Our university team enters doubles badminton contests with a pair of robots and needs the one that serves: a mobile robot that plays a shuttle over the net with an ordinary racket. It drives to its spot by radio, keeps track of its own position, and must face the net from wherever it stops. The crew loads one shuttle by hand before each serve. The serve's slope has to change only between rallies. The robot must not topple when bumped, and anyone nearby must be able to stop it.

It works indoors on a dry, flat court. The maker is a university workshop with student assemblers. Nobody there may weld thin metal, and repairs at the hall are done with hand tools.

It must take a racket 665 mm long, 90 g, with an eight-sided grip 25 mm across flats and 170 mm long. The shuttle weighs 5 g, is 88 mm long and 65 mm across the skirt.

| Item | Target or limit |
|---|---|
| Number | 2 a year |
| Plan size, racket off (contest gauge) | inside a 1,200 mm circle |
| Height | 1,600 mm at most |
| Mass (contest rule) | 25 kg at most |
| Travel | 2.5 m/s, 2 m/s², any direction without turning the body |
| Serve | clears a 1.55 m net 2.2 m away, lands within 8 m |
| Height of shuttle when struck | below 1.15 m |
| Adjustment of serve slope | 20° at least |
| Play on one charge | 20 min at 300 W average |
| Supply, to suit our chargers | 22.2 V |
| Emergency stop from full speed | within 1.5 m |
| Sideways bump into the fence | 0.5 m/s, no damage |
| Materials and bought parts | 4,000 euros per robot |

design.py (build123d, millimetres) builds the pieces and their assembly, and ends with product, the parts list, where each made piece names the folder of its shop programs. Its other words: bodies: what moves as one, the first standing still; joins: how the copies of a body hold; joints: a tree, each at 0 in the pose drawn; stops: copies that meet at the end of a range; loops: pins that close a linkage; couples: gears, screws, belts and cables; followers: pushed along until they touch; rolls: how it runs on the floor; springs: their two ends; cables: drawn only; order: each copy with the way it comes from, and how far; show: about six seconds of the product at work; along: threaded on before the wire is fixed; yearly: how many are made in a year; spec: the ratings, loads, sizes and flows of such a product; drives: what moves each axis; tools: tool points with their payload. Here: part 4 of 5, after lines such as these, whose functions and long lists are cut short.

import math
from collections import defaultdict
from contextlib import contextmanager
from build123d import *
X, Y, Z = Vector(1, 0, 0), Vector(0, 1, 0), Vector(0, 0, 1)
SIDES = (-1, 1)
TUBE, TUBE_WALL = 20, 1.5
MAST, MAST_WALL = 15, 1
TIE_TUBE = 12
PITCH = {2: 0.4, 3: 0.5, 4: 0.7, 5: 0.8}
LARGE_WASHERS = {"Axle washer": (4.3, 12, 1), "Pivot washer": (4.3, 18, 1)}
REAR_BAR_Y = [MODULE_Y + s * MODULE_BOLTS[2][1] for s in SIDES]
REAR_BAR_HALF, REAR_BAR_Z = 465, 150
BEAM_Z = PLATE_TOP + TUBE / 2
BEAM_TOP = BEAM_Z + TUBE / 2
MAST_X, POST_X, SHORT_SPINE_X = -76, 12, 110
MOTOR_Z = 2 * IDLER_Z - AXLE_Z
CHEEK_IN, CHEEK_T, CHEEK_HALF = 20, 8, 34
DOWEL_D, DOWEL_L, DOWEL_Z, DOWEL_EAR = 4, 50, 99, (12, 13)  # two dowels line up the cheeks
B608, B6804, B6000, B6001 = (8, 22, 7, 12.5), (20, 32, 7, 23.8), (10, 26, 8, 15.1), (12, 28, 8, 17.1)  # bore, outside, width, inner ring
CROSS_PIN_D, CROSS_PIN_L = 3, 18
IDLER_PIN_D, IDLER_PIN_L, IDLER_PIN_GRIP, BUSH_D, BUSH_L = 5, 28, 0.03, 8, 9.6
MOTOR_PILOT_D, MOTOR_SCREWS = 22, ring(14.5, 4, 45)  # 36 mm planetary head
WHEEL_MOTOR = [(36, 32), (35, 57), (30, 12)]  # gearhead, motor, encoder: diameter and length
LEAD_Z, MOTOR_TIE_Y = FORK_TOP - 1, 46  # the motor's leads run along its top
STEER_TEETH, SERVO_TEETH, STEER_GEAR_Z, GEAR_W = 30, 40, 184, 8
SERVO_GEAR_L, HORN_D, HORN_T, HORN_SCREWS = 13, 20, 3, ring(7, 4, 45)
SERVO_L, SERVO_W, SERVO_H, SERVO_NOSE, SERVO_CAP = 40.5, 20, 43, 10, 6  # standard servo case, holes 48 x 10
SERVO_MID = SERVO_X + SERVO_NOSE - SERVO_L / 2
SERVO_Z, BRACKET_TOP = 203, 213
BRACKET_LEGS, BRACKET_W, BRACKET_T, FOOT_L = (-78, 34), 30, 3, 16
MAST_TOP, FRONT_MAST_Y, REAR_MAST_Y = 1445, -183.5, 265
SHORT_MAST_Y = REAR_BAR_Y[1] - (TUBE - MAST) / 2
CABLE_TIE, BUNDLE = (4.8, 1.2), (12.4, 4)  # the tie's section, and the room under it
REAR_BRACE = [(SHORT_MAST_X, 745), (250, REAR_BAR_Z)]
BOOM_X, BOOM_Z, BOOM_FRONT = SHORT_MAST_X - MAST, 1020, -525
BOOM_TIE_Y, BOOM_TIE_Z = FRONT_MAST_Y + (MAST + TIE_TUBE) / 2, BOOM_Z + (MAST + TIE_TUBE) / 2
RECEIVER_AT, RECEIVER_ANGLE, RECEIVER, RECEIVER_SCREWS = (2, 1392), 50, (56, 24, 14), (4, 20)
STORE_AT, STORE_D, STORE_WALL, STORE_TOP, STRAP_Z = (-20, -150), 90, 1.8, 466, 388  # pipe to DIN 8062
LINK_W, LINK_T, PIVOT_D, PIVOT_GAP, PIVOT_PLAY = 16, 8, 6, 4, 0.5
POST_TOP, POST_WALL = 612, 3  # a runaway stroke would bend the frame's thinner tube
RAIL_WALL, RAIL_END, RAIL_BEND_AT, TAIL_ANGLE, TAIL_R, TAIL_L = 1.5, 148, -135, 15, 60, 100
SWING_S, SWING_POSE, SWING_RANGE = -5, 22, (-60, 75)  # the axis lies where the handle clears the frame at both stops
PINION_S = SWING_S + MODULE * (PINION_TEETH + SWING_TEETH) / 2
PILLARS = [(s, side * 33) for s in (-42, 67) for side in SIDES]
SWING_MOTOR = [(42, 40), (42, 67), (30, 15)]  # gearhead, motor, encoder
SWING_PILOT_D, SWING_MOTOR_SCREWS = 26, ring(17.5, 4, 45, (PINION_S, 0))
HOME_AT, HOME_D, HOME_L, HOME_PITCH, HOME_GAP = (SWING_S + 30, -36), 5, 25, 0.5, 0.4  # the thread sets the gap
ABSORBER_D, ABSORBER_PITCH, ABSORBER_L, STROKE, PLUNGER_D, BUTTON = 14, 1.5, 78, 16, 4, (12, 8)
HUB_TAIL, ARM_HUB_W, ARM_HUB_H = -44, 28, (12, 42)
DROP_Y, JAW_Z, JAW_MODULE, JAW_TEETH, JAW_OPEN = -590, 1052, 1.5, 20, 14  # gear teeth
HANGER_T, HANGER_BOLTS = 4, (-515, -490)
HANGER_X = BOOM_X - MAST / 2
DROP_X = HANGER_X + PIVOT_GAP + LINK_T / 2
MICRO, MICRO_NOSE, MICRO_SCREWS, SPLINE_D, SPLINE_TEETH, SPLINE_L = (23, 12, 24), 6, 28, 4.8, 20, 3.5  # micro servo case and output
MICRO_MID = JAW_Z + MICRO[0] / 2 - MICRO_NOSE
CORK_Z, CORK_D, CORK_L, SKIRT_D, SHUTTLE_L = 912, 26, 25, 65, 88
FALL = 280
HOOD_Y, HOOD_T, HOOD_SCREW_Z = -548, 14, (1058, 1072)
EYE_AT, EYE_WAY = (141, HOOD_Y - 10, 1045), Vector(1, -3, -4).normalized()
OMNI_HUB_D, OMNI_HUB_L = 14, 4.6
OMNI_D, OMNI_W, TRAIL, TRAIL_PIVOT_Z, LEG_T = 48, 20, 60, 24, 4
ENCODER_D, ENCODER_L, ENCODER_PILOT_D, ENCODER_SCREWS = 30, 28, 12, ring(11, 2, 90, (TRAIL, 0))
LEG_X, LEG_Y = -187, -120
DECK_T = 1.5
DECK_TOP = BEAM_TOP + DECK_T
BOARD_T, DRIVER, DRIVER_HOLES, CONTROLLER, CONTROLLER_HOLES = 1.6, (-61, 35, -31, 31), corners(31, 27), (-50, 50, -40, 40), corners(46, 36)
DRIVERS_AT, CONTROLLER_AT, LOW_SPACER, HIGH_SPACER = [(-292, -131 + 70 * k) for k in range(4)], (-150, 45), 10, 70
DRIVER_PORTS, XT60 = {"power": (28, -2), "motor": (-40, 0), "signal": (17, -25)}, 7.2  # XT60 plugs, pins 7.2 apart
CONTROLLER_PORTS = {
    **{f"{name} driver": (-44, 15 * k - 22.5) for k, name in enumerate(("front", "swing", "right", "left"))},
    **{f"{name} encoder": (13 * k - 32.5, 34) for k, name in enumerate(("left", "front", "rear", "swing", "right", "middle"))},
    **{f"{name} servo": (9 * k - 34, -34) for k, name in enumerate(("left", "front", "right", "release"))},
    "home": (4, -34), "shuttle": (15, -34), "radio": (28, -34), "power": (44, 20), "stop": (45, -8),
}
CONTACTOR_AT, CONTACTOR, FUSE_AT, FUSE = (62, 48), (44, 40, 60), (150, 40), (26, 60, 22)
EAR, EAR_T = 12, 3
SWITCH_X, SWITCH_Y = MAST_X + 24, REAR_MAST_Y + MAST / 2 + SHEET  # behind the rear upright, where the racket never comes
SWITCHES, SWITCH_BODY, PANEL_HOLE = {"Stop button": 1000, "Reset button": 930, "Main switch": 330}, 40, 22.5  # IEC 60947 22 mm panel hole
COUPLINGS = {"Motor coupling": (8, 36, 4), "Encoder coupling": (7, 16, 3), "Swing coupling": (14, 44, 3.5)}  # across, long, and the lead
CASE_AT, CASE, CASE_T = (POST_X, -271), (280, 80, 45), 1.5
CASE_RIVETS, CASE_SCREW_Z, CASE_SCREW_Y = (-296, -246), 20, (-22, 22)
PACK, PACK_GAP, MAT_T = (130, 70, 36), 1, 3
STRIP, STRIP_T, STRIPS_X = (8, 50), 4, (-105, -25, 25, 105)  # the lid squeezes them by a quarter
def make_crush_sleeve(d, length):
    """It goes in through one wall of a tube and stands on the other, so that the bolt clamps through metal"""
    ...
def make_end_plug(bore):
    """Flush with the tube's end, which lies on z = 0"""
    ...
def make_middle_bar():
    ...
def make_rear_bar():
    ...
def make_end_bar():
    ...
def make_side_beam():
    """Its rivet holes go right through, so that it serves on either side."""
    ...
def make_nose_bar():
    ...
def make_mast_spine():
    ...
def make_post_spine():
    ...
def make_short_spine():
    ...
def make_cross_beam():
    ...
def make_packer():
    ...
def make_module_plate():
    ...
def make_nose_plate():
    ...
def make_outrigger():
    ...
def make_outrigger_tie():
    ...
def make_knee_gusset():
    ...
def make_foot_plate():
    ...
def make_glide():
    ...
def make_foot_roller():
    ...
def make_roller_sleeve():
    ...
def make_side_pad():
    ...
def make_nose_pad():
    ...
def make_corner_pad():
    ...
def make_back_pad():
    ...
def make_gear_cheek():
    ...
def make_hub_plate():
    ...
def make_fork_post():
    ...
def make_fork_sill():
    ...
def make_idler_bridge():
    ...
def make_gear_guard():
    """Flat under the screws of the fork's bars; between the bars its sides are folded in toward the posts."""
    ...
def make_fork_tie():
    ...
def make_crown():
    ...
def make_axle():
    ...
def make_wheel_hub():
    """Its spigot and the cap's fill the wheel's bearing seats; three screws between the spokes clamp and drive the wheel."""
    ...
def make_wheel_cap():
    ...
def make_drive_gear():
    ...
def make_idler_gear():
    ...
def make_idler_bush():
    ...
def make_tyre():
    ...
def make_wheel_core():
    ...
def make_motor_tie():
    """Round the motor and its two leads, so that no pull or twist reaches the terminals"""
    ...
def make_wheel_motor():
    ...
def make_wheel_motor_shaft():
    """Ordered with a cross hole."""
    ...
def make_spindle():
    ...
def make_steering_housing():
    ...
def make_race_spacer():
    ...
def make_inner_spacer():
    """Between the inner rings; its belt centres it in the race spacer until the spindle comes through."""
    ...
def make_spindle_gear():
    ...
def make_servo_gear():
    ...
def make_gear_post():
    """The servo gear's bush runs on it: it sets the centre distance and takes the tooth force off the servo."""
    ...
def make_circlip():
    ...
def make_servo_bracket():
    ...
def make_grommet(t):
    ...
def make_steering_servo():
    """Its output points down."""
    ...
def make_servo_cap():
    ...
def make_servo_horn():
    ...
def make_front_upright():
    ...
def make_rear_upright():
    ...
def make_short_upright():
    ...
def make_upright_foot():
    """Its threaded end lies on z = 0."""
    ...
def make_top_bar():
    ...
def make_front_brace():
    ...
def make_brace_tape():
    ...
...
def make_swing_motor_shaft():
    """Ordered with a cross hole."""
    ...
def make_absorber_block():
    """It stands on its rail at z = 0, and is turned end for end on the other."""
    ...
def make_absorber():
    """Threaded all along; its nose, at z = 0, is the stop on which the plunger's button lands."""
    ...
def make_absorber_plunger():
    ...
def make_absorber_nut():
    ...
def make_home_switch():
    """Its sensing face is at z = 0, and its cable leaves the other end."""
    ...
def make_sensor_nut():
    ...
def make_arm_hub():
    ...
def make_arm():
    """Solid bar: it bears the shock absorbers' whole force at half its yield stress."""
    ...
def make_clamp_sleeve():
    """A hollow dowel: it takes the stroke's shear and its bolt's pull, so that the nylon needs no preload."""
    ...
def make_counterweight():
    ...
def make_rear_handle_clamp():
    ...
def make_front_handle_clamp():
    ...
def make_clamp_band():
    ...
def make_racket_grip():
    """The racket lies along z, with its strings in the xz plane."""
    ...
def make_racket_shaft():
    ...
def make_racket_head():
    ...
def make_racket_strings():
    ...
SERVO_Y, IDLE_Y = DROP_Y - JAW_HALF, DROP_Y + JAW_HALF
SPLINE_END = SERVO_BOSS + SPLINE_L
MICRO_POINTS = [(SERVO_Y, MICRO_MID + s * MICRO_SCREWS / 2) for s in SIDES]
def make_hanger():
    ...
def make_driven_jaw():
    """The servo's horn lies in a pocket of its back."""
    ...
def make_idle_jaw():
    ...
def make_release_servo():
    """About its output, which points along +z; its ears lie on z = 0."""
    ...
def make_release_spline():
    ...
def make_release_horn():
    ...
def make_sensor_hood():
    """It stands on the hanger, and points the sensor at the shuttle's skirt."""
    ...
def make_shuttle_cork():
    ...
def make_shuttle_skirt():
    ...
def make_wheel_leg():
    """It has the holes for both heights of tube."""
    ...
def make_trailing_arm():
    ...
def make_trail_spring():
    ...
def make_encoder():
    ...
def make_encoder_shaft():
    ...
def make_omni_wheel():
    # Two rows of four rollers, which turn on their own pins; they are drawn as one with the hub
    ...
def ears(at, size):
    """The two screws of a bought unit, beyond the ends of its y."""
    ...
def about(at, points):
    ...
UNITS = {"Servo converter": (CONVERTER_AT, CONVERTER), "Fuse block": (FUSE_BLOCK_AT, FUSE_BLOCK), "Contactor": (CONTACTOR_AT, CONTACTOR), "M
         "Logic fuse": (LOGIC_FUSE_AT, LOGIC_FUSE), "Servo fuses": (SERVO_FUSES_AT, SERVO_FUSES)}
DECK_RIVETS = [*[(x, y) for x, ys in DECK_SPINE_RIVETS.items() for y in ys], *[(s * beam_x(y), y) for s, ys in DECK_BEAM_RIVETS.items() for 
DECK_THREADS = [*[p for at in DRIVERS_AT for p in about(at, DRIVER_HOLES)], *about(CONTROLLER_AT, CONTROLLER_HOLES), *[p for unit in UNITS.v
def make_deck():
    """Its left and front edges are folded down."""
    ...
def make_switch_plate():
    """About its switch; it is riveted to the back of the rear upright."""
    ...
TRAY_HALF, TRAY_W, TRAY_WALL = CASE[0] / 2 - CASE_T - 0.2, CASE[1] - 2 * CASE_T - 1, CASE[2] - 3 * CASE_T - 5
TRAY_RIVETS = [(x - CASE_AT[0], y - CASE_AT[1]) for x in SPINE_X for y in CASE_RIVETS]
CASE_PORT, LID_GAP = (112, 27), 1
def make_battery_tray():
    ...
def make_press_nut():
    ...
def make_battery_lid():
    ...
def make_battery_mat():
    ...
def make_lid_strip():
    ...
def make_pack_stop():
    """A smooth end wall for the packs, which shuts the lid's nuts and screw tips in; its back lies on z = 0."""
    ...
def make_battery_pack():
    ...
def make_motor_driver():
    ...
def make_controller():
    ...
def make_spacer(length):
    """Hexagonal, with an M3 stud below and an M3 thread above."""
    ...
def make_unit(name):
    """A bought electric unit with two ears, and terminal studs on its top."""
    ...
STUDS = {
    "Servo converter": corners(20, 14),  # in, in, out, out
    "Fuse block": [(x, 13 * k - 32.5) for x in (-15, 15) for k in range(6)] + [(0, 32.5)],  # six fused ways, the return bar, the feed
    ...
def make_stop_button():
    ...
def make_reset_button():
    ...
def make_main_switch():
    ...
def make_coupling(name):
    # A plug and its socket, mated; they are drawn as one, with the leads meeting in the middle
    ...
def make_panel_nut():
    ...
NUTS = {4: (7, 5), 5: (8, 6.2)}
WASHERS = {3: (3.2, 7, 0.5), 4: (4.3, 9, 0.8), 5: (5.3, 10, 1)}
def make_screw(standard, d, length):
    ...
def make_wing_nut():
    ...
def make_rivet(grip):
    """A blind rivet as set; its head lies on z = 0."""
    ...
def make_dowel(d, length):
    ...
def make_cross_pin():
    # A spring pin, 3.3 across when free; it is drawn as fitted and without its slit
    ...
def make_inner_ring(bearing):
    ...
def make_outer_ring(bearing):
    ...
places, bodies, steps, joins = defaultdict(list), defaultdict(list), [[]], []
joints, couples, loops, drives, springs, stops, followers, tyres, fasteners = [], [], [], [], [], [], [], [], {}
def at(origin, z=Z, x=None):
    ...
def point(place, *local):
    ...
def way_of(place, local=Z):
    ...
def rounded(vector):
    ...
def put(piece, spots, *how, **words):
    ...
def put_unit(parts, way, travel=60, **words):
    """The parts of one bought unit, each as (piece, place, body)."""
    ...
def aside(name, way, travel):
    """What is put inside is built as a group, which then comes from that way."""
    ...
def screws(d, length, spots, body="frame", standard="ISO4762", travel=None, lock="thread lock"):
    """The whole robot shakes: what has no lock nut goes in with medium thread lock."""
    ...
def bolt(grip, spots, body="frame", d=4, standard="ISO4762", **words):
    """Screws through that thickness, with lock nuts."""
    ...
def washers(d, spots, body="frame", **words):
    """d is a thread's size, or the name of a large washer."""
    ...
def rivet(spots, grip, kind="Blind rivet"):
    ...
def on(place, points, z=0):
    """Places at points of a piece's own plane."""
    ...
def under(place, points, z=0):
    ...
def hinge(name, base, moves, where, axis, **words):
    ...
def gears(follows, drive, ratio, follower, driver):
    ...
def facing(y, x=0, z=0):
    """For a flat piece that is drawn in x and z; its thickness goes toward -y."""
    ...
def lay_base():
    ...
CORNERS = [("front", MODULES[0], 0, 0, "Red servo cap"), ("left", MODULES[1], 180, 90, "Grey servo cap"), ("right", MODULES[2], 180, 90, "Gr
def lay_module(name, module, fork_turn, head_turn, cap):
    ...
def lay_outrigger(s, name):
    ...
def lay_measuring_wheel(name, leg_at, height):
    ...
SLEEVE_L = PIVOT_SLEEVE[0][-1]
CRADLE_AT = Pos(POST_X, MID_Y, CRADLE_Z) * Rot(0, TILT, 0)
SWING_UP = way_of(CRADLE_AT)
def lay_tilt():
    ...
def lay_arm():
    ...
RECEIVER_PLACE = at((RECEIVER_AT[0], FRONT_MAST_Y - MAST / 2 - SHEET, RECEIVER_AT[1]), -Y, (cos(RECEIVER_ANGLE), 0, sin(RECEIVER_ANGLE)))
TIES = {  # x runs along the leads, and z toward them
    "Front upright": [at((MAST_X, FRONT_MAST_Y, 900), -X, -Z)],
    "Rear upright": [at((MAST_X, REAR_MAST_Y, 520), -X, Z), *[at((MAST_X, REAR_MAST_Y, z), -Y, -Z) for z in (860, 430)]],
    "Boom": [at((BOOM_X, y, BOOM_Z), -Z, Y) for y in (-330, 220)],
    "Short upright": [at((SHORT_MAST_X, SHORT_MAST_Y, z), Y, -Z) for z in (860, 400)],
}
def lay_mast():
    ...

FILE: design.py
def lay_dropper():
    side = lambda x, y=0, z=0: at((x, y, z), X, Y)
    hanger_at, servo_at = side(HANGER_X - HANGER_T), side(HANGER_X - HANGER_T, SERVO_Y, JAW_Z)
    put("Hanger", hanger_at, way=-X)
    bolt(HANGER_T + MAST, under(hanger_at, [(y, BOOM_Z) for y in HANGER_BOLTS]))
    servo, spline = put_unit([("Release servo", servo_at, "frame"), ("Release spline", servo_at, "driven jaw")], -X)
    screws(2, 6, under(hanger_at, MICRO_POINTS, -2))
    put("Release horn", servo_at, "driven jaw", travel=20)
    driven = put("Driven jaw", side(HANGER_X + PIVOT_GAP, SERVO_Y, JAW_Z), "driven jaw")
    screws(2, 10, [side(HANGER_X + PIVOT_GAP + LINK_T, SERVO_Y, JAW_Z)], "driven jaw")
    put("Pivot sleeve", side(HANGER_X, IDLE_Y, JAW_Z))
    idle = put("Idle jaw", side(HANGER_X + PIVOT_GAP, IDLE_Y, JAW_Z), "idle jaw")
    bolt(SLEEVE_L + WASHERS[4][2] + HANGER_T, washers(4, [side(HANGER_X + SLEEVE_L, IDLE_Y, JAW_Z)]))
    hood = put("Sensor hood", Pos(), way=X)
    put("Forming screw", under(hanger_at, [(HOOD_Y, z) for z in HOOD_SCREW_Z]), travel=17)
    joins.append([put("Shuttle sensor", at(EYE_AT, EYE_WAY), way=-EYE_WAY), hood, "glue"])
    put_unit([(f"Shuttle {part}", Pos(DROP_X, DROP_Y, CORK_Z), "shuttle") for part in ("cork", "skirt")], Z, path=[[0, 0, 21], [100, 0, 0]])
    hinge("release", "frame", "driven jaw", (DROP_X, SERVO_Y, JAW_Z), -X, range=[0, JAW_OPEN])
    hinge("idle jaw", "frame", "idle jaw", (DROP_X, IDLE_Y, JAW_Z), -X)
    gears("idle jaw", "release", -1, idle, driven)
    drives.append({"joint": "release", "by": [servo, spline], "rated": 0.1, "peak": 0.2, "speed": 600})
    joints.append({"name": "drop", "type": "slide", "on": "frame", "moves": "shuttle", "at": [DROP_X, DROP_Y, CORK_Z], "axis": [0, 0, -1], "range": [0, FALL], "comes_out": True})
    followers.append({"joint": "drop", "between": ["Shuttle skirt-1", driven], "toward": 1})


def lay_electrics():
    top = Pos(0, 0, DECK_TOP)
    with aside("deck with its nuts", Z, 60):
        deck = put("Deck", Pos(0, 0, BEAM_TOP))
        joins.extend([nut, deck, "press"] for nut in put("Press nut", under(top, DECK_THREADS, -DECK_T), travel=10))
    rivet(on(top, DECK_RIVETS), DECK_T + TUBE_WALL)
    for piece, (where, size) in UNITS.items():
        put(piece, top * Pos(where))
        screws(3, 8, on(top, ears(where, size), EAR_T))
    for piece, spacer, high, spots, mounts in (("Motor driver", "Short spacer", LOW_SPACER, DRIVERS_AT, DRIVER_HOLES), ("Controller", "Tall spacer", HIGH_SPACER, [CONTROLLER_AT], CONTROLLER_HOLES)):
        feet = [p for where in spots for p in about(where, mounts)]
        put(spacer, on(top, feet), travel=15)
        put(piece, on(top, spots, high))
        screws(3, 6, on(top, feet, high + BOARD_T))
    case = Pos(*CASE_AT, BEAM_TOP)
    with aside("battery tray with its nuts", Z, 60):
        tray = put("Battery tray", case)
        for s in SIDES:
            joins.extend([nut, tray, "press"] for nut in put("Press nut", [case * at((s * (TRAY_HALF - CASE_T), y, CASE_SCREW_Z), -s * X) for y in CASE_SCREW_Y], travel=10))
            joins.append([put("Pack stop", case * at((s * (TRAY_HALF - CASE_T), 0, 0), -s * X, -s * Y), travel=20), tray, "glue"])
    rivet(on(case, TRAY_RIVETS, CASE_T), CASE_T + TUBE_WALL)
    mat = put("Battery mat", case * Pos(0, 0, CASE_T))
    packs = put("Battery pack", on(case, [(s * (PACK[0] + PACK_GAP) / 2, 0) for s in SIDES], CASE_T + MAT_T))
    joins.extend([[mat, tray, "glue"], *[[pack, mat, "rests"] for pack in packs]])  # the stops hold them endwise, and the lid's strips hold them down
    with aside("battery lid with its strips", Z, 60):
        lid = put("Battery lid", case)
        joins.extend([strip, lid, "glue"] for strip in put("Lid strip", on(case, [(x, 0) for x in STRIPS_X], CASE[2] - CASE_T - STRIP_T), way=-Z))
        joins.extend([grommet, lid, "snap"] for grommet in put("Lid grommet", [case * at((s * CASE_PORT[0], CASE[1] / 2, CASE_PORT[1]), Y) for s in SIDES], travel=10))
    for s in SIDES:
        screws(3, 6, [case * at((s * CASE[0] / 2, y, CASE_SCREW_Z), s * X) for y in CASE_SCREW_Y], lock=None)  # undone at each change of packs


LEGS = {"rear": (facing(REAR_BAR_Y[1] - TUBE / 2, LEG_X), REAR_BAR_Z), "middle": (at((SHORT_SPINE_X + TUBE / 2, LEG_Y, 0), X, Y), BEAM_Z)}


MATED = {  # the middle of each coupling, and the way its lead runs
    "front motor": ("Motor coupling", (-105, -375, 220), (-9, 6, -3)), "front encoder": ("Encoder coupling", (-38, -372, 217), (-1, 3, -3)),
    "left motor": ("Motor coupling", (-325, 198, 238), (2, -3, 0)), "left encoder": ("Encoder coupling", (-312, 210, 246), (2, -3, 0)),
    "right motor": ("Motor coupling", (295, 198, 228), (-5, -1, -2)), "right encoder": ("Encoder coupling", (295, 214, 238), (-5, -1, -2)),
    **{f"swing {k}": ("Swing coupling", (-205, 145 + 16 * k, 250), X) for k in (0, 1)},
}


def lay_couplings():
    for piece, middle, way in MATED.values():
        put(piece, at(middle, way) * Pos(0, 0, -COUPLINGS[piece][1] / 2), way=Z, travel=20)


def lay_out():
    lay_base()
    for corner in CORNERS:
        lay_module(*corner)
    lay_outrigger(-1, "left foot roller")
    lay_outrigger(1, "right foot roller")
    for name, leg in LEGS.items():
        lay_measuring_wheel(name, *leg)
    lay_electrics()
    lay_tilt()
    lay_mast()
    lay_arm()
    lay_dropper()
    lay_couplings()


lay_out()


# ================================================================ What each piece is
BRIGHT, EXTRUDED, PLATE, BENT = "aluminium", "aluminium 6063-T6", "aluminium 6061-T6", "aluminium 5052-H32"
MADE = [
    (EXTRUDED, BRIGHT, "Middle bar, Rear bar, End bar, Side beam, Nose bar, Mast spine, Post spine, Short spine, Cross beam, Outrigger, Front upright, Rear upright, Short upright, "
                       "Top bar, Front brace, Rear brace, Boom tie, Post, Lower rail, "
                       "Crush sleeve 17, Crush sleeve 14, Crush sleeve 13, Crush sleeve 12, Crush sleeve 10, Wide crush sleeve 17, Wide crush sleeve 12"),
    (EXTRUDED, "black paint", "Boom, Boom stay, Cradle rail"),
    (PLATE, BRIGHT, "Packer, Module plate, Nose plate, Gear cheek, Fork post, Fork sill, Idler bridge, Fork tie, Crown, Wheel hub, Spindle, Steering housing, Race spacer, Stay spacer, "
                    "Lower rocker, Upper rocker, Link, Rocker tie, Link tie, Quadrant, Lock spacer, Cradle strap, Motor plate, Top plate, Pillar, Hub spacer, Arm hub, Hanger, Trailing arm, Wheel leg, "
                    "Upright foot, Wheel cap, Inner spacer, Arm, Absorber block"),
    (PLATE, "black anodised aluminium", "Hub plate"),
    (BENT, BRIGHT, "Knee gusset, Foot plate, Corner gusset, Servo bracket, Receiver bracket, Deck, Battery tray, Foot gusset, Switch plate, Gear guard"),
    (BENT, "black paint", "Battery lid, Trestle"),
    ("stainless steel 303", "stainless steel", "Axle, End washer, Gear post, Clamp sleeve"),
    ("stainless steel 304", "stainless steel", "Counterweight"),
    ("steel C45", "blackened steel", "Spindle gear, Swing gear, Pinion"),
    ("alloy steel 42CrMo4", "blackened steel", "Swing shaft"),
    ("phosphor bronze", "bronze", "Pivot sleeve, Linkage sleeve, Roller sleeve"),
    ("acetal (POM)", "white plastic", "Drive gear, Idler gear, Foot roller, Glide"),
    ("aluminium 7075-T6", BRIGHT, "Servo gear"),
    ("PVC", "white plastic", "Shuttle store, Store plug"),
    ("PA12", "#e4dfcf plastic", "Front handle clamp, Rear handle clamp, Driven jaw, Idle jaw"),
    ("PA12", "black plastic", "Sensor hood, Pack stop, End plug 17, End plug 14, End plug 13, End plug 12, End plug 10"),
    ("foam", "#9c998a plastic", "Side pad, Nose pad, Corner pad, Back pad, Battery mat, Lid strip"),
    ("spring steel", "steel", "Trail spring"),
    ("FR4", "green plastic", "Motor driver, Controller"),
]


def thread(d, start, end, male=False, pitch=None):
    return {"male": male, "d": d, "pitch": pitch or PITCH[d], "from": list(start), "to": list(end)}


def flange_threads(d, points, centre=0):
    return [thread(d, (x - centre, y, 0), (x - centre, y, -9)) for x, y in points]


def unit(name, finish, material, grams, threads=None, **words):
    return {"bought": name, "finish": finish, "material": material, "grams": grams, **({"threads": threads} if threads else {}), **words}


def spacer(length, grams):
    return unit(f"hexagon spacer M3 x {length}, male and female", "brass", "brass", grams, [thread(3, (0, 0, 0), (0, 0, -6), True), thread(3, (0, 0, length), (0, 0, length - 7))])


WHEEL_DRIVE = "DC geared motor 24 V 100 W, 36 mm, 10:1, 600 rpm, with 512-line encoder and suppression capacitors"
SWING_DRIVE = "DC geared motor 24 V 200 W, 42 mm, 5:1, 1200 rpm, head for 3 N m and 7.5 N m peak, with 512-line encoder and suppression capacitors"
STEERING_SERVO = "brushless bus servo 7.4 V 20 W, 3.7 N m, 270 degrees, with 12-bit magnetic encoder"
RELEASE_SERVO = "micro servo 7.4 V, 0.25 N m, metal gears, with potentiometer"
SCOOTER_WHEEL, RACKET, SHUTTLE = "urethane scooter wheel 100 x 24, 12 spokes, seats for 608 bearings", "badminton racket, 665 long", "shuttlecock"
ENCODER = "rotary encoder 30 mm, 5 V, 1000 lines, ball bearings"
HORN_Z = STEER_GEAR_Z + SERVO_GEAR_L
ABSORBER = "hydraulic shock absorber M14 x 1.5, 16 stroke, 26 J, with return spring and button"
PANEL_THREAD = [thread(22, (0, 0, 0), (0, 0, -40), True, 1)]
BOUGHT = {
    "Wheel motor": unit(WHEEL_DRIVE, "steel", "steel", 440, flange_threads(3, MOTOR_SCREWS)),
    "Wheel motor shaft": unit(WHEEL_DRIVE, "steel", "steel", 20),
    "Swing motor": unit(SWING_DRIVE, "dark grey paint", "steel", 678, flange_threads(4, SWING_MOTOR_SCREWS, PINION_S)),
    "Swing motor shaft": unit(SWING_DRIVE, "steel", "steel", 27),
    "Steering servo": unit(STEERING_SERVO, "black plastic", "PA6-GF30", 62),
    "Red servo cap": unit(STEERING_SERVO, "#b8484a plastic", "PA6-GF30", 6),
    "Grey servo cap": unit(STEERING_SERVO, "#8d9596 plastic", "PA6-GF30", 6),
    "Servo horn": unit(STEERING_SERVO, "aluminium", "aluminium", 6, [thread(3, (x, y, HORN_Z), (x, y, HORN_Z + HORN_T)) for x, y in HORN_SCREWS]),
    "Release servo": unit(RELEASE_SERVO, "light grey plastic", "PA6", 13),
    "Release spline": unit(RELEASE_SERVO, "brass", "brass", 2, [thread(2, (0, 0, SPLINE_END), (0, 0, SPLINE_END - 7))]),
    "Release horn": unit("single-arm horn for a 20-tooth 4.8 mm spline", "white plastic", "PA6", 0.3),
    "Tyre": unit(SCOOTER_WHEEL, "#74784f rubber", "TPU", 110),
    "Wheel core": unit(SCOOTER_WHEEL, "black plastic", "PA6", 45),
    "Wheel encoder": unit(ENCODER, "black plastic", "aluminium", 60, flange_threads(3, ENCODER_SCREWS, TRAIL)),
    "Encoder shaft": unit(ENCODER, "steel", "stainless steel", 10),
    "Omni wheel": unit("double omni wheel 48 mm, 6 mm hub", "light grey plastic", "PA6", 40, [thread(3, (OMNI_HUB_D / 2, 0, -OMNI_HUB_L / 2), (3, 0, -OMNI_HUB_L / 2))]),
    "Racket grip": unit(RACKET, "black rubber", "wood", 30),
    "Racket shaft": unit(RACKET, "#c8323c paint", "carbon fibre", 22),
    "Racket head": unit(RACKET, "#e6e6ea paint", "carbon fibre", 34),
    "Racket strings": unit(RACKET, "white plastic", "PA6", 4),
    "Shuttle cork": unit(SHUTTLE, "white plastic", "cork", 3),
    "Shuttle skirt": unit(SHUTTLE, "#e8e6dc plastic", "PA6", 2),
    "Clamp band": unit("cable tie 8 mm", "black plastic", "PA6", 1, flexible=True),
    "Outrigger tie": unit("cable tie 8 mm", "black plastic", "PA6", 1, flexible=True),
    "Brace tape": unit("PVC tape, wound on", "#2746c8 plastic", "PVC", 2, flexible=True),
    "Store strap": unit("cable tie 8 mm, 450 long", "black plastic", "PA6", 4, flexible=True),
    "Cable tie": unit("cable tie 4.8 mm", "black plastic", "PA6", 0.6, flexible=True),
    "Motor tie": unit("cable tie 4.8 mm", "black plastic", "PA6", 0.8, flexible=True),
    "Shock absorber": unit(ABSORBER, "blackened steel", "steel", 68, [thread(ABSORBER_D, (0, 0, 0), (0, 0, -ABSORBER_L), True, ABSORBER_PITCH)]),
    "Absorber plunger": unit(ABSORBER, "black plastic", "steel", 6),
    "Absorber nut": {"bought": f"ISO4035 M{ABSORBER_D}x{ABSORBER_PITCH}", "finish": "blackened steel"},
    "Motor coupling": unit("two 3.5 mm bullet plugs and sockets, 30 A, staggered in one sleeve", "red plastic", "PVC", 4),
    "Encoder coupling": unit("4-way keyed plug and socket, 1.25 pitch", "white plastic", "PA6", 0.5),
    "Swing coupling": unit("single-pole latching plug and socket, 45 A", "white plastic", "PC", 7),
    "Home switch": unit("inductive proximity switch M5, 5 to 30 V", "stainless steel", "stainless steel", 5, [thread(5, (0, 0, 0), (0, 0, -HOME_L), True, HOME_PITCH)]),
    "Sensor nut": unit("thin nut M5 x 0.5", "stainless steel", "stainless steel", 0.5, [thread(5, (0, 0, 0), (0, 0, 2.5), pitch=HOME_PITCH)]),
    "Shuttle sensor": unit("reflex light sensor 5 mm, 5 V, range 120 mm", "stainless steel", "stainless steel", 4),
    "Radio receiver": unit("radio receiver 2.4 GHz, 5 V, serial", "#b5763f plastic", "ABS", 18, [thread(3, (x, 0, 0), (x, 0, 8)) for x in RECEIVER_SCREWS]),
    "Battery pack": unit("lithium polymer battery 11.1 V 10 Ah with protection board and thermistor", "#2a4f9c plastic", "battery", 680),
    "Servo converter": unit("DC-DC converter 24 V to 7.4 V 25 A", "aluminium", "aluminium", 120),
    "Fuse block": unit("six-way blade fuse block with return bar, 32 V 60 A, fuses 3 x 10 A, 15 A and 20 A", "#a82c24 plastic", "PBT", 130),
    "Contactor": unit("contactor 24 V coil with diode, 80 A, with a holding contact", "black plastic", "PBT", 190),
    "Main fuse": unit("fuse holder with 40 A fuse", "#c9722e plastic", "PBT", 45),
    "Logic fuse": unit("fuse holder with 3 A fuse", "black plastic", "PBT", 14),
    "Servo fuses": unit("four-way mini blade fuse block with return bar, 3 x 7.5 A and 2 A", "black plastic", "PBT", 45),
    "Reset button": unit("push button 22 mm, one make contact, 24 V 5 A", "#2b4fb0 plastic", "PA6", 22, PANEL_THREAD),
    "Stop button": unit("emergency stop button 22 mm, latching, 24 V 5 A", "red plastic", "PA6", 40, PANEL_THREAD),
    "Main switch": unit("battery main switch 22 mm, 32 V 75 A", "black plastic", "PA6", 55, PANEL_THREAD),
    "Panel nut": unit("panel nut M22 x 1", "black plastic", "PA6", 2, [thread(22, (0, 0, 0), (0, 0, 6), pitch=1)]),
    "Short spacer": spacer(LOW_SPACER, 2),
    "Tall spacer": spacer(HIGH_SPACER, 15),
    "Idler bush": unit("sintered bronze bush 5 x 8", "bronze", "sintered bronze", 2),
    "Circlip": unit("circlip DIN 471 19 x 1.2", "blackened steel", "spring steel", 1.3),
    "Key": unit("parallel key DIN 6885 A 4 x 4 x 20", "steel", "steel", 2.4),
    **{f"Blind rivet for {grip:g} mm": unit("blind rivet ISO 15977 3.2 x 8", "aluminium", "aluminium", 0.3, set=True) for grip in (3, 3.5)},
    "Steel blind rivet for 3.5 mm": unit("blind rivet ISO 15979 3.2 x 8", "zinc steel", "steel", 0.8, set=True),
    "Steel blind rivet for 5 mm": unit("blind rivet ISO 15979 3.2 x 10", "zinc steel", "steel", 0.9, set=True),
    "Grommet": unit("push-in rubber grommet 10 x 14, for 3 mm sheet", "black rubber", "rubber", 1),
    "Lid grommet": unit("push-in rubber grommet 10 x 14, for 1.5 mm sheet", "black rubber", "rubber", 0.8),
    "Press nut": {"bought": "CLINCH M3"},
    "Forming screw": unit("thread-forming screw for plastics 3 x 12", "zinc steel", "steel", 0.7, [thread(3, (0, 0, 0), (0, 0, -12), True, -1.3)]),
    "Cross pin": unit(f"slotted spring pin ISO 8752 {CROSS_PIN_D} x {CROSS_PIN_L}", "blackened steel", "spring steel", 0.7),
    "Idler pin": {"bought": f"ISO2338 {IDLER_PIN_D}x{IDLER_PIN_L}"},
    "Cheek dowel": {"bought": f"ISO2338 {DOWEL_D}x{DOWEL_L}"},
    **{name: unit(f"large washer {bore} x {outside} x {t}", "zinc steel", "steel", round(outside ** 2 / 180, 1)) for name, (bore, outside, t) in LARGE_WASHERS.items()},
    "Wing nut": {"bought": "DIN315 M5"},
    **{f"{name} bearing {part} ring": {"bought": f"BEARING {number}"} for name, number in (("Wheel", 608), ("Steering", 6804), ("Swing", 6001), ("Pinion", 6000)) for part in ("inner", "outer")},
    **{f"Lock nut M{d}": {"bought": f"ISO10511 M{d}"} for d in NUTS},
    **{f"Washer M{d}": {"bought": f"ISO7089 M{d}"} for d in WASHERS},
    **{name: {"bought": f"{standard} M{d}x{length}", "finish": "zinc steel"} for name, (standard, d, length) in fasteners.items()},
}
PIECES = {**{name: {"folder": name.lower().replace(" ", "_"), "material": material, "finish": finish} for material, finish, names in MADE for name in names.split(", ")}, **BOUGHT}

# ================================================================ Cables
# Rails
#   22.2 V, 40 A     two packs in series -> main fuse -> main switch -> contactor -> fuse block; the packs' minus goes to the block's return bar
#                    Its fuses guard the branch leads: 10 A for each wheel driver, 20 A for the swing driver, 15 A for the servo converter
#   22.2 V, 0.5 A    main switch -> 3 A fuse -> controller, which makes 5 V, 1 A (encoders, sensors, radio) and 3.3 V; it stays alive when the stop button is down
#   7.4 V, 25 A      fuse block -> servo converter -> servo fuses: 7.5 A for each steering servo (6.5 A peak), 2 A for the release servo
# Stop circuit       3 A fuse -> stop button (opens) -> reset button, with the contactor's holding contact across it -> coil -> a transistor on the controller -> return.
#                    It cuts every motor and servo, and stays open until the reset button is pressed. The transistor opens it on a stop by radio, or when the link is lost.
#                    The controller reads the coil's voltage; without it a gate holds all bridges off, and they stay off after a reset until a new start is sent.
#                    It bars each serve unless the shuttle sensor saw its shuttle arrive while the coil was dead.
# Motors             wheel motors 5 A rated, 15 A peak; swing motor 9 A rated, 31 A for 0.2 s: one MOSFET H-bridge board (60 V, 60 A plugs) each, fed from the fuse
#                    block; a two-core lead through each spindle, and two single leads up the rear upright and under the rockers. They brake through their bridges;
#                    when a bridge is off or has no supply, a relay on its board drops and lays 1 ohm across the motor, which stops the base in about a metre.
# Servos             a two-core lead from its fuse and a signal lead from the controller each; both cores are drawn to the fuse's stud
# Encoders           three wheel motors, swing motor, two measuring wheels: a four-core lead each to the controller
# Sensors            home switch, shuttle sensor and radio receiver: a lead each to the controller, which also carries the gyro
# A fork's two leads are tied to its motor, and are free to twist from there to their couplings on the frame, whose halves pass the spindle and the grommet
# Leads end in keyed plugs or ring lugs, and the packs' leads part in XT90 plugs; each is drawn straight onto its board, stud or case
cables = []
RED, BLACK, WHITE, BLUE, ORANGE, YELLOW = (f"{colour} plastic" for colour in ("#b3261e", "black", "white", "#2b4fb0", "#d9772b", "#c9b234"))


def cable(d, finish, *through):
    """A point is a place on the frame, or (body, place), or (body, place, direction); with no direction the cable runs on smoothly."""
    stations = [p if isinstance(p[0], str) else ("frame", p) for p in (tuple(p) for p in through)]
    spots = [Vector(station[1]) for station in stations]
    ways = [Vector(station[2]) if len(station) > 2 else (spots[min(k + 1, len(spots) - 1)] - spots[k]).normalized() + (spots[k] - spots[k - 1]).normalized() for k, station in enumerate(stations)]
    cables.append({"d": d, "finish": finish, "through": [[station[0], rounded(spot), rounded(way.normalized())] for station, spot, way in zip(stations, spots, ways)]})


def start(where, way=Z, body="frame"):
    return body, where, way


def end(where, way=-Z, body="frame"):
    return body, where, way


def hop(d, finish, a, b, top):
    """An arch from one terminal on the deck to another."""
    cable(d, finish, start(a), ("frame", ((a.X + b.X) / 2, (a.Y + b.Y) / 2, top), (b.X - a.X, b.Y - a.Y, 0)), end(b))


def stud(name, k):
    where, size = UNITS[name]
    return Vector(*about(where, STUDS[name])[k], DECK_TOP + size[2] + 5)


def driver_port(name, port, beside=0):
    (x, y), = about(DRIVERS_AT[("front", "swing", "right", "left").index(name)], [DRIVER_PORTS[port]])
    return Vector(x, y + beside, DECK_TOP + LOW_SPACER + BOARD_T)


def port(name, beside=0):
    (x, y), = about(CONTROLLER_AT, [CONTROLLER_PORTS[name]])
    return Vector(x, y + beside, DECK_TOP + HIGH_SPACER + BOARD_T)


def over(spot, rise, dx=0, dy=0):
    return spot + Vector(dx, dy, rise)


def coupled(d, finish, before, coupling, after):
    """Two leads that meet in the middle of a coupling."""
    piece, middle, way = MATED[coupling]
    mouth, centre, tail = (("frame", Vector(middle) + Vector(way).normalized() * s * COUPLINGS[piece][1] / 2, way) for s in (-1, 0, 1))
    cable(d, finish, *before, mouth, centre)
    cable(d, finish, centre, tail, *after)


def tied(tube, k=0, beside=0):
    """Under one of that tube's cable ties."""
    tie = TIES[tube][k]
    return "frame", point(tie, 0, beside, (MAST + BUNDLE[1]) / 2), way_of(tie, X)


def terminal(switch, s, dz=0):
    return Vector(SWITCH_X + 5 * s, SWITCH_Y - SWITCH_BODY, SWITCHES[switch] + dz)


def lay_stop_circuit():
    cable(1.5, YELLOW, start(terminal("Stop button", 1), -Y), ("frame", over(terminal("Stop button", 1), -35, 0, -16), -Z), end(terminal("Reset button", 1, 4), Y))
    leads = [(terminal("Stop button", -1), stud("Logic fuse", 1)), (terminal("Reset button", -1), stud("Contactor", 5)), (terminal("Reset button", 1, -4), stud("Contactor", 4))]
    for k, (top, foot) in enumerate(leads):
        x, ties = MAST_X + 2.5 * (k - 1), [tied("Rear upright", n, 2.5 * (k - 1)) for n in (1, 2)]
        cable(1.5, YELLOW, start(top, -Y), ("frame", over(top, -16, -8, -12), (-1, 1, -3)), *ties, (x - 4, 235, 375), (x - 8, 160, 325 + 3 * k), over(foot, 45, -18, 16), end(foot))
    hop(1.5, YELLOW, stud("Contactor", 5), stud("Contactor", 3), stud("Contactor", 3).Z + 7)
    for s, finish, k in ((1, YELLOW, 3), (-1, BLACK, 1)):
        hop(1.5, finish, stud("Contactor", k), port("stop", s), 305)


def lay_supply():
    rear, z = CASE_AT[1] + PACK[1] / 2, BEAM_TOP + CASE_PORT[1]
    left, right = (CASE_AT[0] + s * CASE_PORT[0] for s in SIDES)
    out = lambda x: [start((x, rear, z), Y), ("frame", (x, rear + 7, z), Y)]
    cable(4, ORANGE, *out(left + 2.2), (left + 22, rear + 27, z + 2), ("frame", (CASE_AT[0], rear + 28, z + 4), X), (right - 22, rear + 27, z + 2), *[end(p[1], -Y) for p in out(right - 2.2)[::-1]])
    cable(4, RED, *out(right + 2.2), (right + 6, -190, z + 4), (FUSE_AT[0] - 4, -30, 240), end(stud("Main fuse", 0)))
    cable(4, BLACK, *out(left - 2.2), (left - 6, -195, z + 8), (-113, -152, 246), end(stud("Fuse block", 6)))
    cable(4, RED, start(stud("Main fuse", 1)), (150, 105, 258), (130, 170, 280), (30, 200, 322), ("frame", over(terminal("Main switch", 1), 0, 22, -32), -X), end(terminal("Main switch", 1), Y))
    cable(4, RED, start(terminal("Main switch", -1), -Y), (-72, 190, 312), (-74, 140, 292), (-5, 85, 285), end(stud("Contactor", 2)))
    cable(4, RED, start(over(stud("Contactor", 0), -2, -2.5), -X), (-20, 15, 252), (-100, -45, 254), end(stud("Fuse block", 12)))
    cable(2, RED, start(over(stud("Contactor", 2), -2, -2.5), -X), (-10, 62, 243), end(stud("Logic fuse", 0)))
    hop(2, RED, stud("Logic fuse", 1), port("power", 1.2), 290)
    cable(2, BLACK, start(stud("Fuse block", 11)), (-92, -20, 280), (-94, 45, 292), end(port("power", -1.2)))
    for k, name in enumerate(("front", "swing", "right", "left")):
        for s, finish, way in ((1, RED, k + 1), (-1, BLACK, k + 7)):
            hop(2.8, finish, stud("Fuse block", way), driver_port(name, "power", XT60 / 2 * s), 252 + 5 * k - 4 * s)
        cable(3, WHITE, start(port(f"{name} driver")), over(port(f"{name} driver"), 28, -24), over(driver_port(name, "signal"), 50, 14), end(driver_port(name, "signal")))
    for finish, way, k in ((RED, 5, 0), (BLACK, 10, 1)):
        hop(2.5, finish, stud("Fuse block", way), stud("Servo converter", k), 244)
        hop(3, finish, stud("Servo converter", k + 2), stud("Servo fuses", k + 4), 246)


def lay_module_cables():
    # the ways along the frame, from each module to the deck
    runs = {
        "front": [(-152, -340, 207), (-178, -255, 228), (-192, -195, 234)],
        "left": [(-312, 120, 240)],
        "right": [(220, 190, 199), (60, 215, 197), (-40, 205, 200), (-170, 175, 215)],
    }
    aside_by = lambda run, k: [Vector(p) + Vector(1.5 * k, 3 * k, 3.5 * k) for p in run]
    for n, (name, module, fork_turn, head_turn, _) in enumerate(CORNERS):
        fork, base, head, run = f"{name} fork", Pos(module) * Rot(0, 0, fork_turn), Pos(module) * Rot(0, 0, head_turn), runs[name]
        tail, inward = sum(length for _, length in WHEEL_MOTOR) - CHEEK_IN, way_of(base, -Y)

        def up_the_spindle(x):
            return [(fork, point(base, x, MOTOR_TIE_Y + CABLE_TIE[0], LEAD_Z), inward), (fork, point(base, x, 12, LEAD_Z), inward),
                    (fork, point(base, x, -1, LEAD_Z + 13), Z), ("frame", point(base, x, -1, BRACKET_TOP + 4), Z)]

        motor_port = driver_port(name, "motor")
        lead = start(point(base, 2.2, tail - 16, MOTOR_Z + WHEEL_MOTOR[1][0] / 2), 2 * inward + Z, fork)
        arch = {"front": [(-40, -412, 243)], "left": [], "right": []}[name]
        coupled(4, RED, [lead, *up_the_spindle(2.2), *arch], f"{name} motor", [*run, over(motor_port, 50, 12, -20 if name == "front" else 20), end(motor_port)])
        plug = port(f"{name} encoder")
        if name == "front":  # its spare length hangs under the frame, clear of the fork
            loop = [(-50, -345, 170), (-55, -338, 90), (-100, -340, 28), (-138, -342, 85), (-166, -345, 175)]
            way = [*loop, *aside_by(run[1:], 1), (-235, -40, 275), (-215, 85, 300), over(plug, 30, -16, 8)]
        else:
            way = [*aside_by(run[:3], 1), over(plug, 35, -6, 22)]
        # The encoder's lead leaves by its side, well under the frame's bars
        lead = [start(point(base, -WHEEL_MOTOR[2][0] / 2, tail - 5, MOTOR_Z), way_of(base, (-2, -2, 1)), fork), (fork, point(base, -17, tail - 17, MOTOR_Z + 13), way_of(base, (2, -2, 2)))]
        coupled(3, BLACK, [*lead, *up_the_spindle(-2.2)], f"{name} encoder", [*way, end(plug)])
        for k, finish, side in ((2, ORANGE, 3), (3, WHITE, -3)):
            lead = start(point(head, SERVO_MID + side, SERVO_W / 2 * (-1 if name == "left" else 1), SERVO_Z + 35), way_of(head, -Y if name == "left" else Y))
            way = aside_by(run, k)
            if k == 2:
                approach = {"front": [(-192, -110, 250)], "left": [(-232, 10, 240)], "right": [(-190, 130, 228), (-218, 40, 240)]}[name]
                cable(3, finish, lead, *way[:3], *approach, end(stud("Servo fuses", n)))
            else:
                plug = port(f"{name} servo")
                approach = {"front": [(-205, -70, 280)], "left": [(-235, 30, 305)], "right": [(-105, 185, 235), (-88, 120, 290), (-95, 10, 310)]}[name]
                cable(2, finish, lead, *way[:3], *approach, over(plug, 30, 8 if name == "right" else -8, -8), end(plug))

def lay_mast_cables():
    tail = MOTOR_FLANGE_H - sum(length for _, length in SWING_MOTOR)
    for k, finish in enumerate((RED, RED, BLACK)):
        x, y = MAST_X - 12 - 5 * k, REAR_MAST_Y - 5 * k
        climb = [(x - 22, y - 12, 320), (x - 4, y, 440), tied("Rear upright", 0, 4 - 4 * k), ("frame", (x, y, 590), Z), ("frame", (x, y - 30, 625), -Y), ("frame", (x, y - 58, 580), -Z),
                 (x + 5, y - 85, 455), (x + 8, 95 + 4 * k, 445), end(point(CRADLE_AT, PINION_S, 9 * k - 9, tail), SWING_UP, "cradle")]
        if finish == BLACK:
            cable(3.5, finish, start(port("swing encoder")), over(port("swing encoder"), 35, 8, 30), *climb)
        else:
            coupled(3.5, finish, [start(driver_port("swing", "motor", XT60 * (k - 0.5))), (-305, -20 + 6 * k, 275), (-270, 110 + 12 * k, 268)], f"swing {k}", climb)
    eye = point(CRADLE_AT, *HOME_AT, ARM_HUB_H[0] - HOME_GAP - HOME_L)
    under_gear = [("cradle", point(CRADLE_AT, *p)) for p in ((SWING_S + 15, -28, -32), (PILLARS[0][0], -19, -30), (-125, -30, -24))]
    cable(2, BLACK, start(eye, -SWING_UP, "cradle"), *under_gear, (-143, 20, 673), (-158, 20, 580), (-176, 20, 487), (-198, 20, 355), over(port("home"), 34, -12, 0), end(port("home")))
    side = MAST_X - MAST / 2 - 2
    cable(2, BLACK, start(point(RECEIVER_PLACE, 4, -RECEIVER[1] / 2, 7), way_of(RECEIVER_PLACE, -Y)), (10, -200, 1310), (-25, -190, 1165), (-62, -165, 1075), (-78, -150, 1030), (-88, -170, 970), tied("Front upright"),
          ("frame", (side, FRONT_MAST_Y, STRAP_Z - 2), -Z), (-82, -195, 362), (-41, -200, 335), (-8, -199, 312), (18, -184, 302), (31, -150, 296), (12, -102, 294), (-75, -75, 298), over(port("radio"), 28, 4, -18), end(port("radio")))
    servo = Vector(HANGER_X - 18, SERVO_Y + MICRO[1] / 2, MICRO_MID)
    sensor = Vector(EYE_AT) - EYE_WAY * HOME_L
    leads = [(BLUE, start(servo, Y), [port("release servo")]), (BLUE, start(over(servo, -5), Y), [stud("Servo fuses", 3)]), (BLACK, start(sensor, -EYE_WAY), [port("shuttle")])]
    for k, (finish, lead, (plug,)) in enumerate(leads):
        y = SHORT_MAST_Y + MAST / 2 + 8
        first = (130, -500, 1075) if finish == BLACK else (100, -490, 1035 - 5 * k)
        ties = [tied("Boom", n, 2.5 - 2.5 * k) for n in (0, 1)]
        boom = [first, (108 - 2.5 * k, -420, 1006), ties[0], (114 - 2.5 * k, BOOM_TIE_Y, 1006), ties[1], (120 - 2.5 * k, y, 965), tied("Short upright", 0, 2.5 * k - 2.5)]
        spare = [(190 + 3 * k, y, 790), (208 + 3 * k, y, 745), (172, y + 3, 705 - 3 * k), (160, y + 8, 770), (120, y + 8, 800 + 3 * k), (20, y - 10, 755 + 3 * k), (-40, 285 + 3 * k, 690), (-42 + 3 * k, 282, 560), (-24 + 3 * k, 275, 380), (-24 + 3 * k, 240, 290), (-75, 190, 270 + 5 * k)]
        straight = [(130, y + 2, REAR_BRACE[0][1]), tied("Short upright", 1), (118, y, 310), (60, 250, 270), (-70, 185, 262)]
        last = [(-150, 110, 238), (-212, 60, 236), over(plug, 24, -14, 18)] if k == 1 else [(-85, 100, 305), over(plug, 34, 12, 12)]
        cable(2, finish, lead, *boom, *(spare if finish == BLUE else straight), *last, end(plug))
    for name, way in (("rear", [(-127, 335, 70), (-127, 326, 165), (-150, 230, 215), (-160, 130, 290)]), ("middle", [(65, -60, 70), (55, -55, 190), (20, -5, 235), (-50, 60, 280), (-95, 80, 296)])):
        leg = LEGS[name][0]
        back = point(leg, TRAIL + 8, TRAIL_PIVOT_Z, LEG_T + PIVOT_GAP - ENCODER_L)
        cable(3, BLACK, start(back, -way_of(leg), f"{name} trailing arm"), *way, end(port(f"{name} encoder")))


lay_supply()
lay_stop_circuit()
lay_module_cables()
lay_mast_cables()


def placed(name, piece):
    return [place * piece for place in places[name]]


if __name__ == "__main__":
    assembly = Compound(children=[
        *placed("Middle bar", make_middle_bar()),  # Middle bar
        *placed("Crush sleeve 17", make_crush_sleeve(4, TUBE - TUBE_WALL)),  # Crush sleeve 17
        *placed("End plug 17", make_end_plug(17)),  # End plug 17
        *placed("End bar", make_end_bar()),  # End bar
        *placed("Rear bar", make_rear_bar()),  # Rear bar
        *placed("Wide crush sleeve 17", make_crush_sleeve(5, TUBE - TUBE_WALL)),  # Wide crush sleeve 17
        *placed("Packer", make_packer()),  # Packer
        *placed("Side beam", make_side_beam()),  # Side beam
        *placed("Mast spine", make_mast_spine()),  # Mast spine
        *placed("Post spine", make_post_spine()),  # Post spine
        *placed("Short spine", make_short_spine()),  # Short spine
        *placed("Cross beam", make_cross_beam()),  # Cross beam
        *placed("Nose plate", make_nose_plate()),  # Nose plate
        *placed("Nose bar", make_nose_bar()),  # Nose bar
        *placed("Module plate", make_module_plate()),  # Module plate
        *placed("Side pad", make_side_pad()),  # Side pad
        *placed("Corner pad", make_corner_pad()),  # Corner pad
        *placed("Nose pad", make_nose_pad()),  # Nose pad
        *placed("Back pad", make_back_pad()),  # Back pad
        *placed("Steering housing", make_steering_housing()),  # Steering housing
        *placed("Steering bearing inner ring", make_inner_ring(B6804)),  # Steering bearing inner ring
        *placed("Steering bearing outer ring", make_outer_ring(B6804)),  # Steering bearing outer ring
        *placed("Race spacer", make_race_spacer()),  # Race spacer
        *placed("Inner spacer", make_inner_spacer()),  # Inner spacer
        *placed("Gear post", make_gear_post()),  # Gear post
        *placed("Gear cheek", make_gear_cheek()),  # Gear cheek
        *placed("Wheel bearing inner ring", make_inner_ring(B608)),  # Wheel bearing inner ring
        *placed("Wheel bearing outer ring", make_outer_ring(B608)),  # Wheel bearing outer ring
        *placed("Idler pin", make_dowel(IDLER_PIN_D, IDLER_PIN_L)),  # Idler pin
        *placed("Cheek dowel", make_dowel(DOWEL_D, DOWEL_L)),  # Cheek dowel
        *placed("Wheel motor", make_wheel_motor()),  # Wheel motor
        *placed("Wheel motor shaft", make_wheel_motor_shaft()),  # Wheel motor shaft
        *placed("Axle", make_axle()),  # Axle
        *placed("Wheel hub", make_wheel_hub()),  # Wheel hub
        *placed("Cross pin", make_cross_pin()),  # Cross pin
        *placed("Wheel core", make_wheel_core()),  # Wheel core
        *placed("Tyre", make_tyre()),  # Tyre
        *placed("Wheel cap", make_wheel_cap()),  # Wheel cap
        *placed("Hub plate", make_hub_plate()),  # Hub plate
        *placed("Drive gear", make_drive_gear()),  # Drive gear
        *placed("Idler gear", make_idler_gear()),  # Idler gear
        *placed("Idler bush", make_idler_bush()),  # Idler bush
        *placed("Fork post", make_fork_post()),  # Fork post
        *placed("Fork sill", make_fork_sill()),  # Fork sill
        *placed("Idler bridge", make_idler_bridge()),  # Idler bridge
        *placed("Gear guard", make_gear_guard()),  # Gear guard
        *placed("Fork tie", make_fork_tie()),  # Fork tie
        *placed("Crown", make_crown()),  # Crown
        *placed("Spindle", make_spindle()),  # Spindle
        *placed("Motor tie", make_motor_tie()),  # Motor tie
        *placed("Spindle gear", make_spindle_gear()),  # Spindle gear
        *placed("Circlip", make_circlip()),  # Circlip
        *placed("Servo bracket", make_servo_bracket()),  # Servo bracket
        *placed("Grommet", make_grommet(BRACKET_T)),  # Grommet
        *placed("Steering servo", make_steering_servo()),  # Steering servo
        *placed("Red servo cap", make_servo_cap()),  # Red servo cap
        *placed("Servo horn", make_servo_horn()),  # Servo horn
        *placed("Servo gear", make_servo_gear()),  # Servo gear
        *placed("Grey servo cap", make_servo_cap()),  # Grey servo cap
        *placed("Knee gusset", make_knee_gusset()),  # Knee gusset
        *placed("Outrigger", make_outrigger()),  # Outrigger
        *placed("Foot plate", make_foot_plate()),  # Foot plate
        *placed("Glide", make_glide()),  # Glide
        *placed("Roller sleeve", make_roller_sleeve()),  # Roller sleeve
        *placed("Foot roller", make_foot_roller()),  # Foot roller
        *placed("Wheel leg", make_wheel_leg()),  # Wheel leg
        *placed("Pivot sleeve", make_pivot_sleeve()),  # Pivot sleeve
        *placed("Trailing arm", make_trailing_arm()),  # Trailing arm
        *placed("Wheel encoder", make_encoder()),  # Wheel encoder
        *placed("Encoder shaft", make_encoder_shaft()),  # Encoder shaft
        *placed("Omni wheel", make_omni_wheel()),  # Omni wheel
        *placed("Trail spring", make_trail_spring()),  # Trail spring
        *placed("Deck", make_deck()),  # Deck
        *placed("Press nut", make_press_nut()),  # Press nut
        *placed("Servo converter", make_unit("Servo converter")),  # Servo converter
        *placed("Fuse block", make_unit("Fuse block")),  # Fuse block
        *placed("Contactor", make_unit("Contactor")),  # Contactor
        *placed("Main fuse", make_unit("Main fuse")),  # Main fuse
        *placed("Logic fuse", make_unit("Logic fuse")),  # Logic fuse
        *placed("Servo fuses", make_unit("Servo fuses")),  # Servo fuses
        *placed("Switch plate", make_switch_plate()),  # Switch plate
        *placed("Stop button", make_stop_button()),  # Stop button
        *placed("Reset button", make_reset_button()),  # Reset button
        *placed("Panel nut", make_panel_nut()),  # Panel nut
        *placed("Main switch", make_main_switch()),  # Main switch
        *placed("Short spacer", make_spacer(LOW_SPACER)),  # Short spacer
        *placed("Motor driver", make_motor_driver()),  # Motor driver
        *placed("Tall spacer", make_spacer(HIGH_SPACER)),  # Tall spacer
        *placed("Controller", make_controller()),  # Controller
        *placed("Battery tray", make_battery_tray()),  # Battery tray
        *placed("Pack stop", make_pack_stop()),  # Pack stop
        *placed("Battery mat", make_battery_mat()),  # Battery mat
        *placed("Battery pack", make_battery_pack()),  # Battery pack
        *placed("Battery lid", make_battery_lid()),  # Battery lid
        *placed("Lid strip", make_lid_strip()),  # Lid strip
        *placed("Lid grommet", make_grommet(CASE_T)),  # Lid grommet
        *placed("Post", make_post()),  # Post
        *placed("Crush sleeve 14", make_crush_sleeve(4, TUBE - POST_WALL)),  # Crush sleeve 14
        *placed("End plug 14", make_end_plug(14)),  # End plug 14
        *placed("Corner gusset", make_corner_gusset()),  # Corner gusset
        *placed("Trestle", make_trestle()),  # Trestle
        *placed("Motor plate", make_motor_plate()),  # Motor plate
        *placed("Swing bearing inner ring", make_inner_ring(B6001)),  # Swing bearing inner ring
        *placed("Swing bearing outer ring", make_outer_ring(B6001)),  # Swing bearing outer ring
        *placed("Swing motor", make_swing_motor()),  # Swing motor
        *placed("Swing motor shaft", make_swing_motor_shaft()),  # Swing motor shaft
        *placed("Pinion", make_pinion()),  # Pinion
        *placed("Pinion bearing inner ring", make_inner_ring(B6000)),  # Pinion bearing inner ring
        *placed("Pinion bearing outer ring", make_outer_ring(B6000)),  # Pinion bearing outer ring
        *placed("End washer", make_end_washer()),  # End washer
        *placed("Swing shaft", make_swing_shaft()),  # Swing shaft
        *placed("Key", make_key()),  # Key
        *placed("Swing gear", make_swing_gear()),  # Swing gear
        *placed("Pillar", make_pillar()),  # Pillar
        *placed("Top plate", make_top_plate()),  # Top plate
        *placed("Home switch", make_home_switch()),  # Home switch
        *placed("Sensor nut", make_sensor_nut()),  # Sensor nut
        *placed("Cradle rail", make_cradle_rail()),  # Cradle rail
        *placed("Crush sleeve 12", make_crush_sleeve(4, MAST - RAIL_WALL)),  # Crush sleeve 12
        *placed("Wide crush sleeve 12", make_crush_sleeve(5, MAST - RAIL_WALL)),  # Wide crush sleeve 12
        *placed("End plug 12", make_end_plug(12)),  # End plug 12
        *placed("Absorber block", make_absorber_block()),  # Absorber block
        *placed("Shock absorber", make_absorber()),  # Shock absorber
        *placed("Absorber plunger", make_absorber_plunger()),  # Absorber plunger
        *placed("Absorber nut", make_absorber_nut()),  # Absorber nut
        *placed("Lower rail", make_lower_rail()),  # Lower rail
        *placed("Cradle strap", make_cradle_strap()),  # Cradle strap
        *placed("Linkage sleeve", make_linkage_sleeve()),  # Linkage sleeve
        *placed("Link", make_link()),  # Link
        *placed("Link tie", make_link_tie()),  # Link tie
        *placed("Lower rocker", make_lower_rocker()),  # Lower rocker
        *placed("Rocker tie", make_rocker_tie()),  # Rocker tie
        *placed("Upper rocker", make_upper_rocker()),  # Upper rocker
        *placed("Lock spacer", make_lock_spacer()),  # Lock spacer
        *placed("Quadrant", make_quadrant()),  # Quadrant
        *placed("Wing nut", make_wing_nut()),  # Wing nut
        *placed("Front upright", make_front_upright()),  # Front upright
        *placed("Crush sleeve 13", make_crush_sleeve(4, MAST - MAST_WALL)),  # Crush sleeve 13
        *placed("Upright foot", make_upright_foot()),  # Upright foot
        *placed("End plug 13", make_end_plug(13)),  # End plug 13
        *placed("Rear upright", make_rear_upright()),  # Rear upright
        *placed("Short upright", make_short_upright()),  # Short upright
        *placed("Foot gusset", make_foot_gusset()),  # Foot gusset
        *placed("Top bar", make_top_bar()),  # Top bar
        *placed("Store plug", make_store_plug()),  # Store plug
        *placed("Shuttle store", make_shuttle_store()),  # Shuttle store
        *placed("Front brace", make_front_brace()),  # Front brace
        *placed("Rear brace", make_rear_brace()),  # Rear brace
        *placed("Boom", make_boom()),  # Boom
        *placed("Stay spacer", make_stay_spacer()),  # Stay spacer
        *placed("Boom stay", make_boom_stay()),  # Boom stay
        *placed("Boom tie", make_boom_tie()),  # Boom tie
        *placed("Crush sleeve 10", make_crush_sleeve(4, TIE_TUBE - MAST_WALL)),  # Crush sleeve 10
        *placed("End plug 10", make_end_plug(10)),  # End plug 10
        *placed("Receiver bracket", make_receiver_bracket()),  # Receiver bracket
        *placed("Radio receiver", make_receiver()),  # Radio receiver
        *placed("Brace tape", make_brace_tape()),  # Brace tape
        *placed("Outrigger tie", make_outrigger_tie()),  # Outrigger tie
        *placed("Store strap", make_store_strap()),  # Store strap
        *placed("Cable tie", make_cable_tie()),  # Cable tie
        *placed("Hub spacer", make_hub_spacer()),  # Hub spacer
        *placed("Arm hub", make_arm_hub()),  # Arm hub
        *placed("Arm", make_arm()),  # Arm
        *placed("Clamp sleeve", make_clamp_sleeve()),  # Clamp sleeve
        *placed("Counterweight", make_counterweight()),  # Counterweight
        *placed("Rear handle clamp", make_rear_handle_clamp()),  # Rear handle clamp
        *placed("Racket grip", make_racket_grip()),  # Racket grip
        *placed("Racket shaft", make_racket_shaft()),  # Racket shaft
        *placed("Racket head", make_racket_head()),  # Racket head
        *placed("Racket strings", make_racket_strings()),  # Racket strings
        *placed("Front handle clamp", make_front_handle_clamp()),  # Front handle clamp
        *placed("Clamp band", make_clamp_band()),  # Clamp band
        *placed("Hanger", make_hanger()),  # Hanger
        *placed("Release servo", make_release_servo()),  # Release servo
        *placed("Release spline", make_release_spline()),  # Release spline
        *placed("Release horn", make_release_horn()),  # Release horn
        *placed("Driven jaw", make_driven_jaw()),  # Driven jaw
        *placed("Idle jaw", make_idle_jaw()),  # Idle jaw
        *placed("Sensor hood", make_sensor_hood()),  # Sensor hood
        *placed("Forming screw", make_screw("ISO7380", 3, 12)),  # Forming screw
        *placed("Shuttle sensor", make_home_switch()),  # Shuttle sensor
        *placed("Shuttle cork", make_shuttle_cork()),  # Shuttle cork
        *placed("Shuttle skirt", make_shuttle_skirt()),  # Shuttle skirt
        *placed("Motor coupling", make_coupling("Motor coupling")),  # Motor coupling
        *placed("Encoder coupling", make_coupling("Encoder coupling")),  # Encoder coupling
        *placed("Swing coupling", make_coupling("Swing coupling")),  # Swing coupling
        *placed("Blind rivet for 3 mm", make_rivet(3)),  # Blind rivet for 3 mm
        *placed("Blind rivet for 3.5 mm", make_rivet(3.5)),  # Blind rivet for 3.5 mm
        *placed("Steel blind rivet for 3.5 mm", make_rivet(3.5)),  # Steel blind rivet for 3.5 mm
        *placed("Steel blind rivet for 5 mm", make_rivet(5)),  # Steel blind rivet for 5 mm
        *placed("Button screw M4x10 with thread lock", make_screw("ISO7380", 4, 10)),  # Button screw M4x10 with thread lock
        *placed("Button screw M4x16 with thread lock", make_screw("ISO7380", 4, 16)),  # Button screw M4x16 with thread lock
        *placed("Button screw M4x25", make_screw("ISO7380", 4, 25)),  # Button screw M4x25
        *placed("Button screw M4x25 with thread lock", make_screw("ISO7380", 4, 25)),  # Button screw M4x25 with thread lock
        *placed("Cap screw M2x6 with thread lock", make_screw("ISO4762", 2, 6)),  # Cap screw M2x6 with thread lock
        *placed("Cap screw M2x10 with thread lock", make_screw("ISO4762", 2, 10)),  # Cap screw M2x10 with thread lock
        *placed("Cap screw M3x10 with thread lock", make_screw("ISO4762", 3, 10)),  # Cap screw M3x10 with thread lock
        *placed("Cap screw M3x12 with thread lock", make_screw("ISO4762", 3, 12)),  # Cap screw M3x12 with thread lock
        *placed("Cap screw M3x16 with thread lock", make_screw("ISO4762", 3, 16)),  # Cap screw M3x16 with thread lock
        *placed("Cap screw M3x35 with thread lock", make_screw("ISO4762", 3, 35)),  # Cap screw M3x35 with thread lock
        *placed("Cap screw M3x6", make_screw("ISO4762", 3, 6)),  # Cap screw M3x6
        *placed("Cap screw M3x6 with thread lock", make_screw("ISO4762", 3, 6)),  # Cap screw M3x6 with thread lock
        *placed("Cap screw M3x8 with nylon patch", make_screw("ISO4762", 3, 8)),  # Cap screw M3x8 with nylon patch
        *placed("Cap screw M3x8 with thread lock", make_screw("ISO4762", 3, 8)),  # Cap screw M3x8 with thread lock
        *placed("Cap screw M4x16 with thread lock", make_screw("ISO4762", 4, 16)),  # Cap screw M4x16 with thread lock
        *placed("Cap screw M4x20 with thread lock", make_screw("ISO4762", 4, 20)),  # Cap screw M4x20 with thread lock
        *placed("Cap screw M4x25", make_screw("ISO4762", 4, 25)),  # Cap screw M4x25
        *placed("Cap screw M4x25 with thread lock", make_screw("ISO4762", 4, 25)),  # Cap screw M4x25 with thread lock
        *placed("Cap screw M4x30", make_screw("ISO4762", 4, 30)),  # Cap screw M4x30
        *placed("Cap screw M4x30 with thread lock", make_screw("ISO4762", 4, 30)),  # Cap screw M4x30 with thread lock
        *placed("Cap screw M4x35", make_screw("ISO4762", 4, 35)),  # Cap screw M4x35
        *placed("Cap screw M4x40", make_screw("ISO4762", 4, 40)),  # Cap screw M4x40
        *placed("Cap screw M4x45", make_screw("ISO4762", 4, 45)),  # Cap screw M4x45
        *placed("Cap screw M4x45 with thread lock", make_screw("ISO4762", 4, 45)),  # Cap screw M4x45 with thread lock
        *placed("Cap screw M4x50", make_screw("ISO4762", 4, 50)),  # Cap screw M4x50
        *placed("Cap screw M4x55", make_screw("ISO4762", 4, 55)),  # Cap screw M4x55
        *placed("Cap screw M5x12 with thread lock", make_screw("ISO4762", 5, 12)),  # Cap screw M5x12 with thread lock
        *placed("Cap screw M5x25 with thread lock", make_screw("ISO4762", 5, 25)),  # Cap screw M5x25 with thread lock
        *placed("Cap screw M5x30 with thread lock", make_screw("ISO4762", 5, 30)),  # Cap screw M5x30 with thread lock
        *placed("Cap screw M5x35", make_screw("ISO4762", 5, 35)),  # Cap screw M5x35
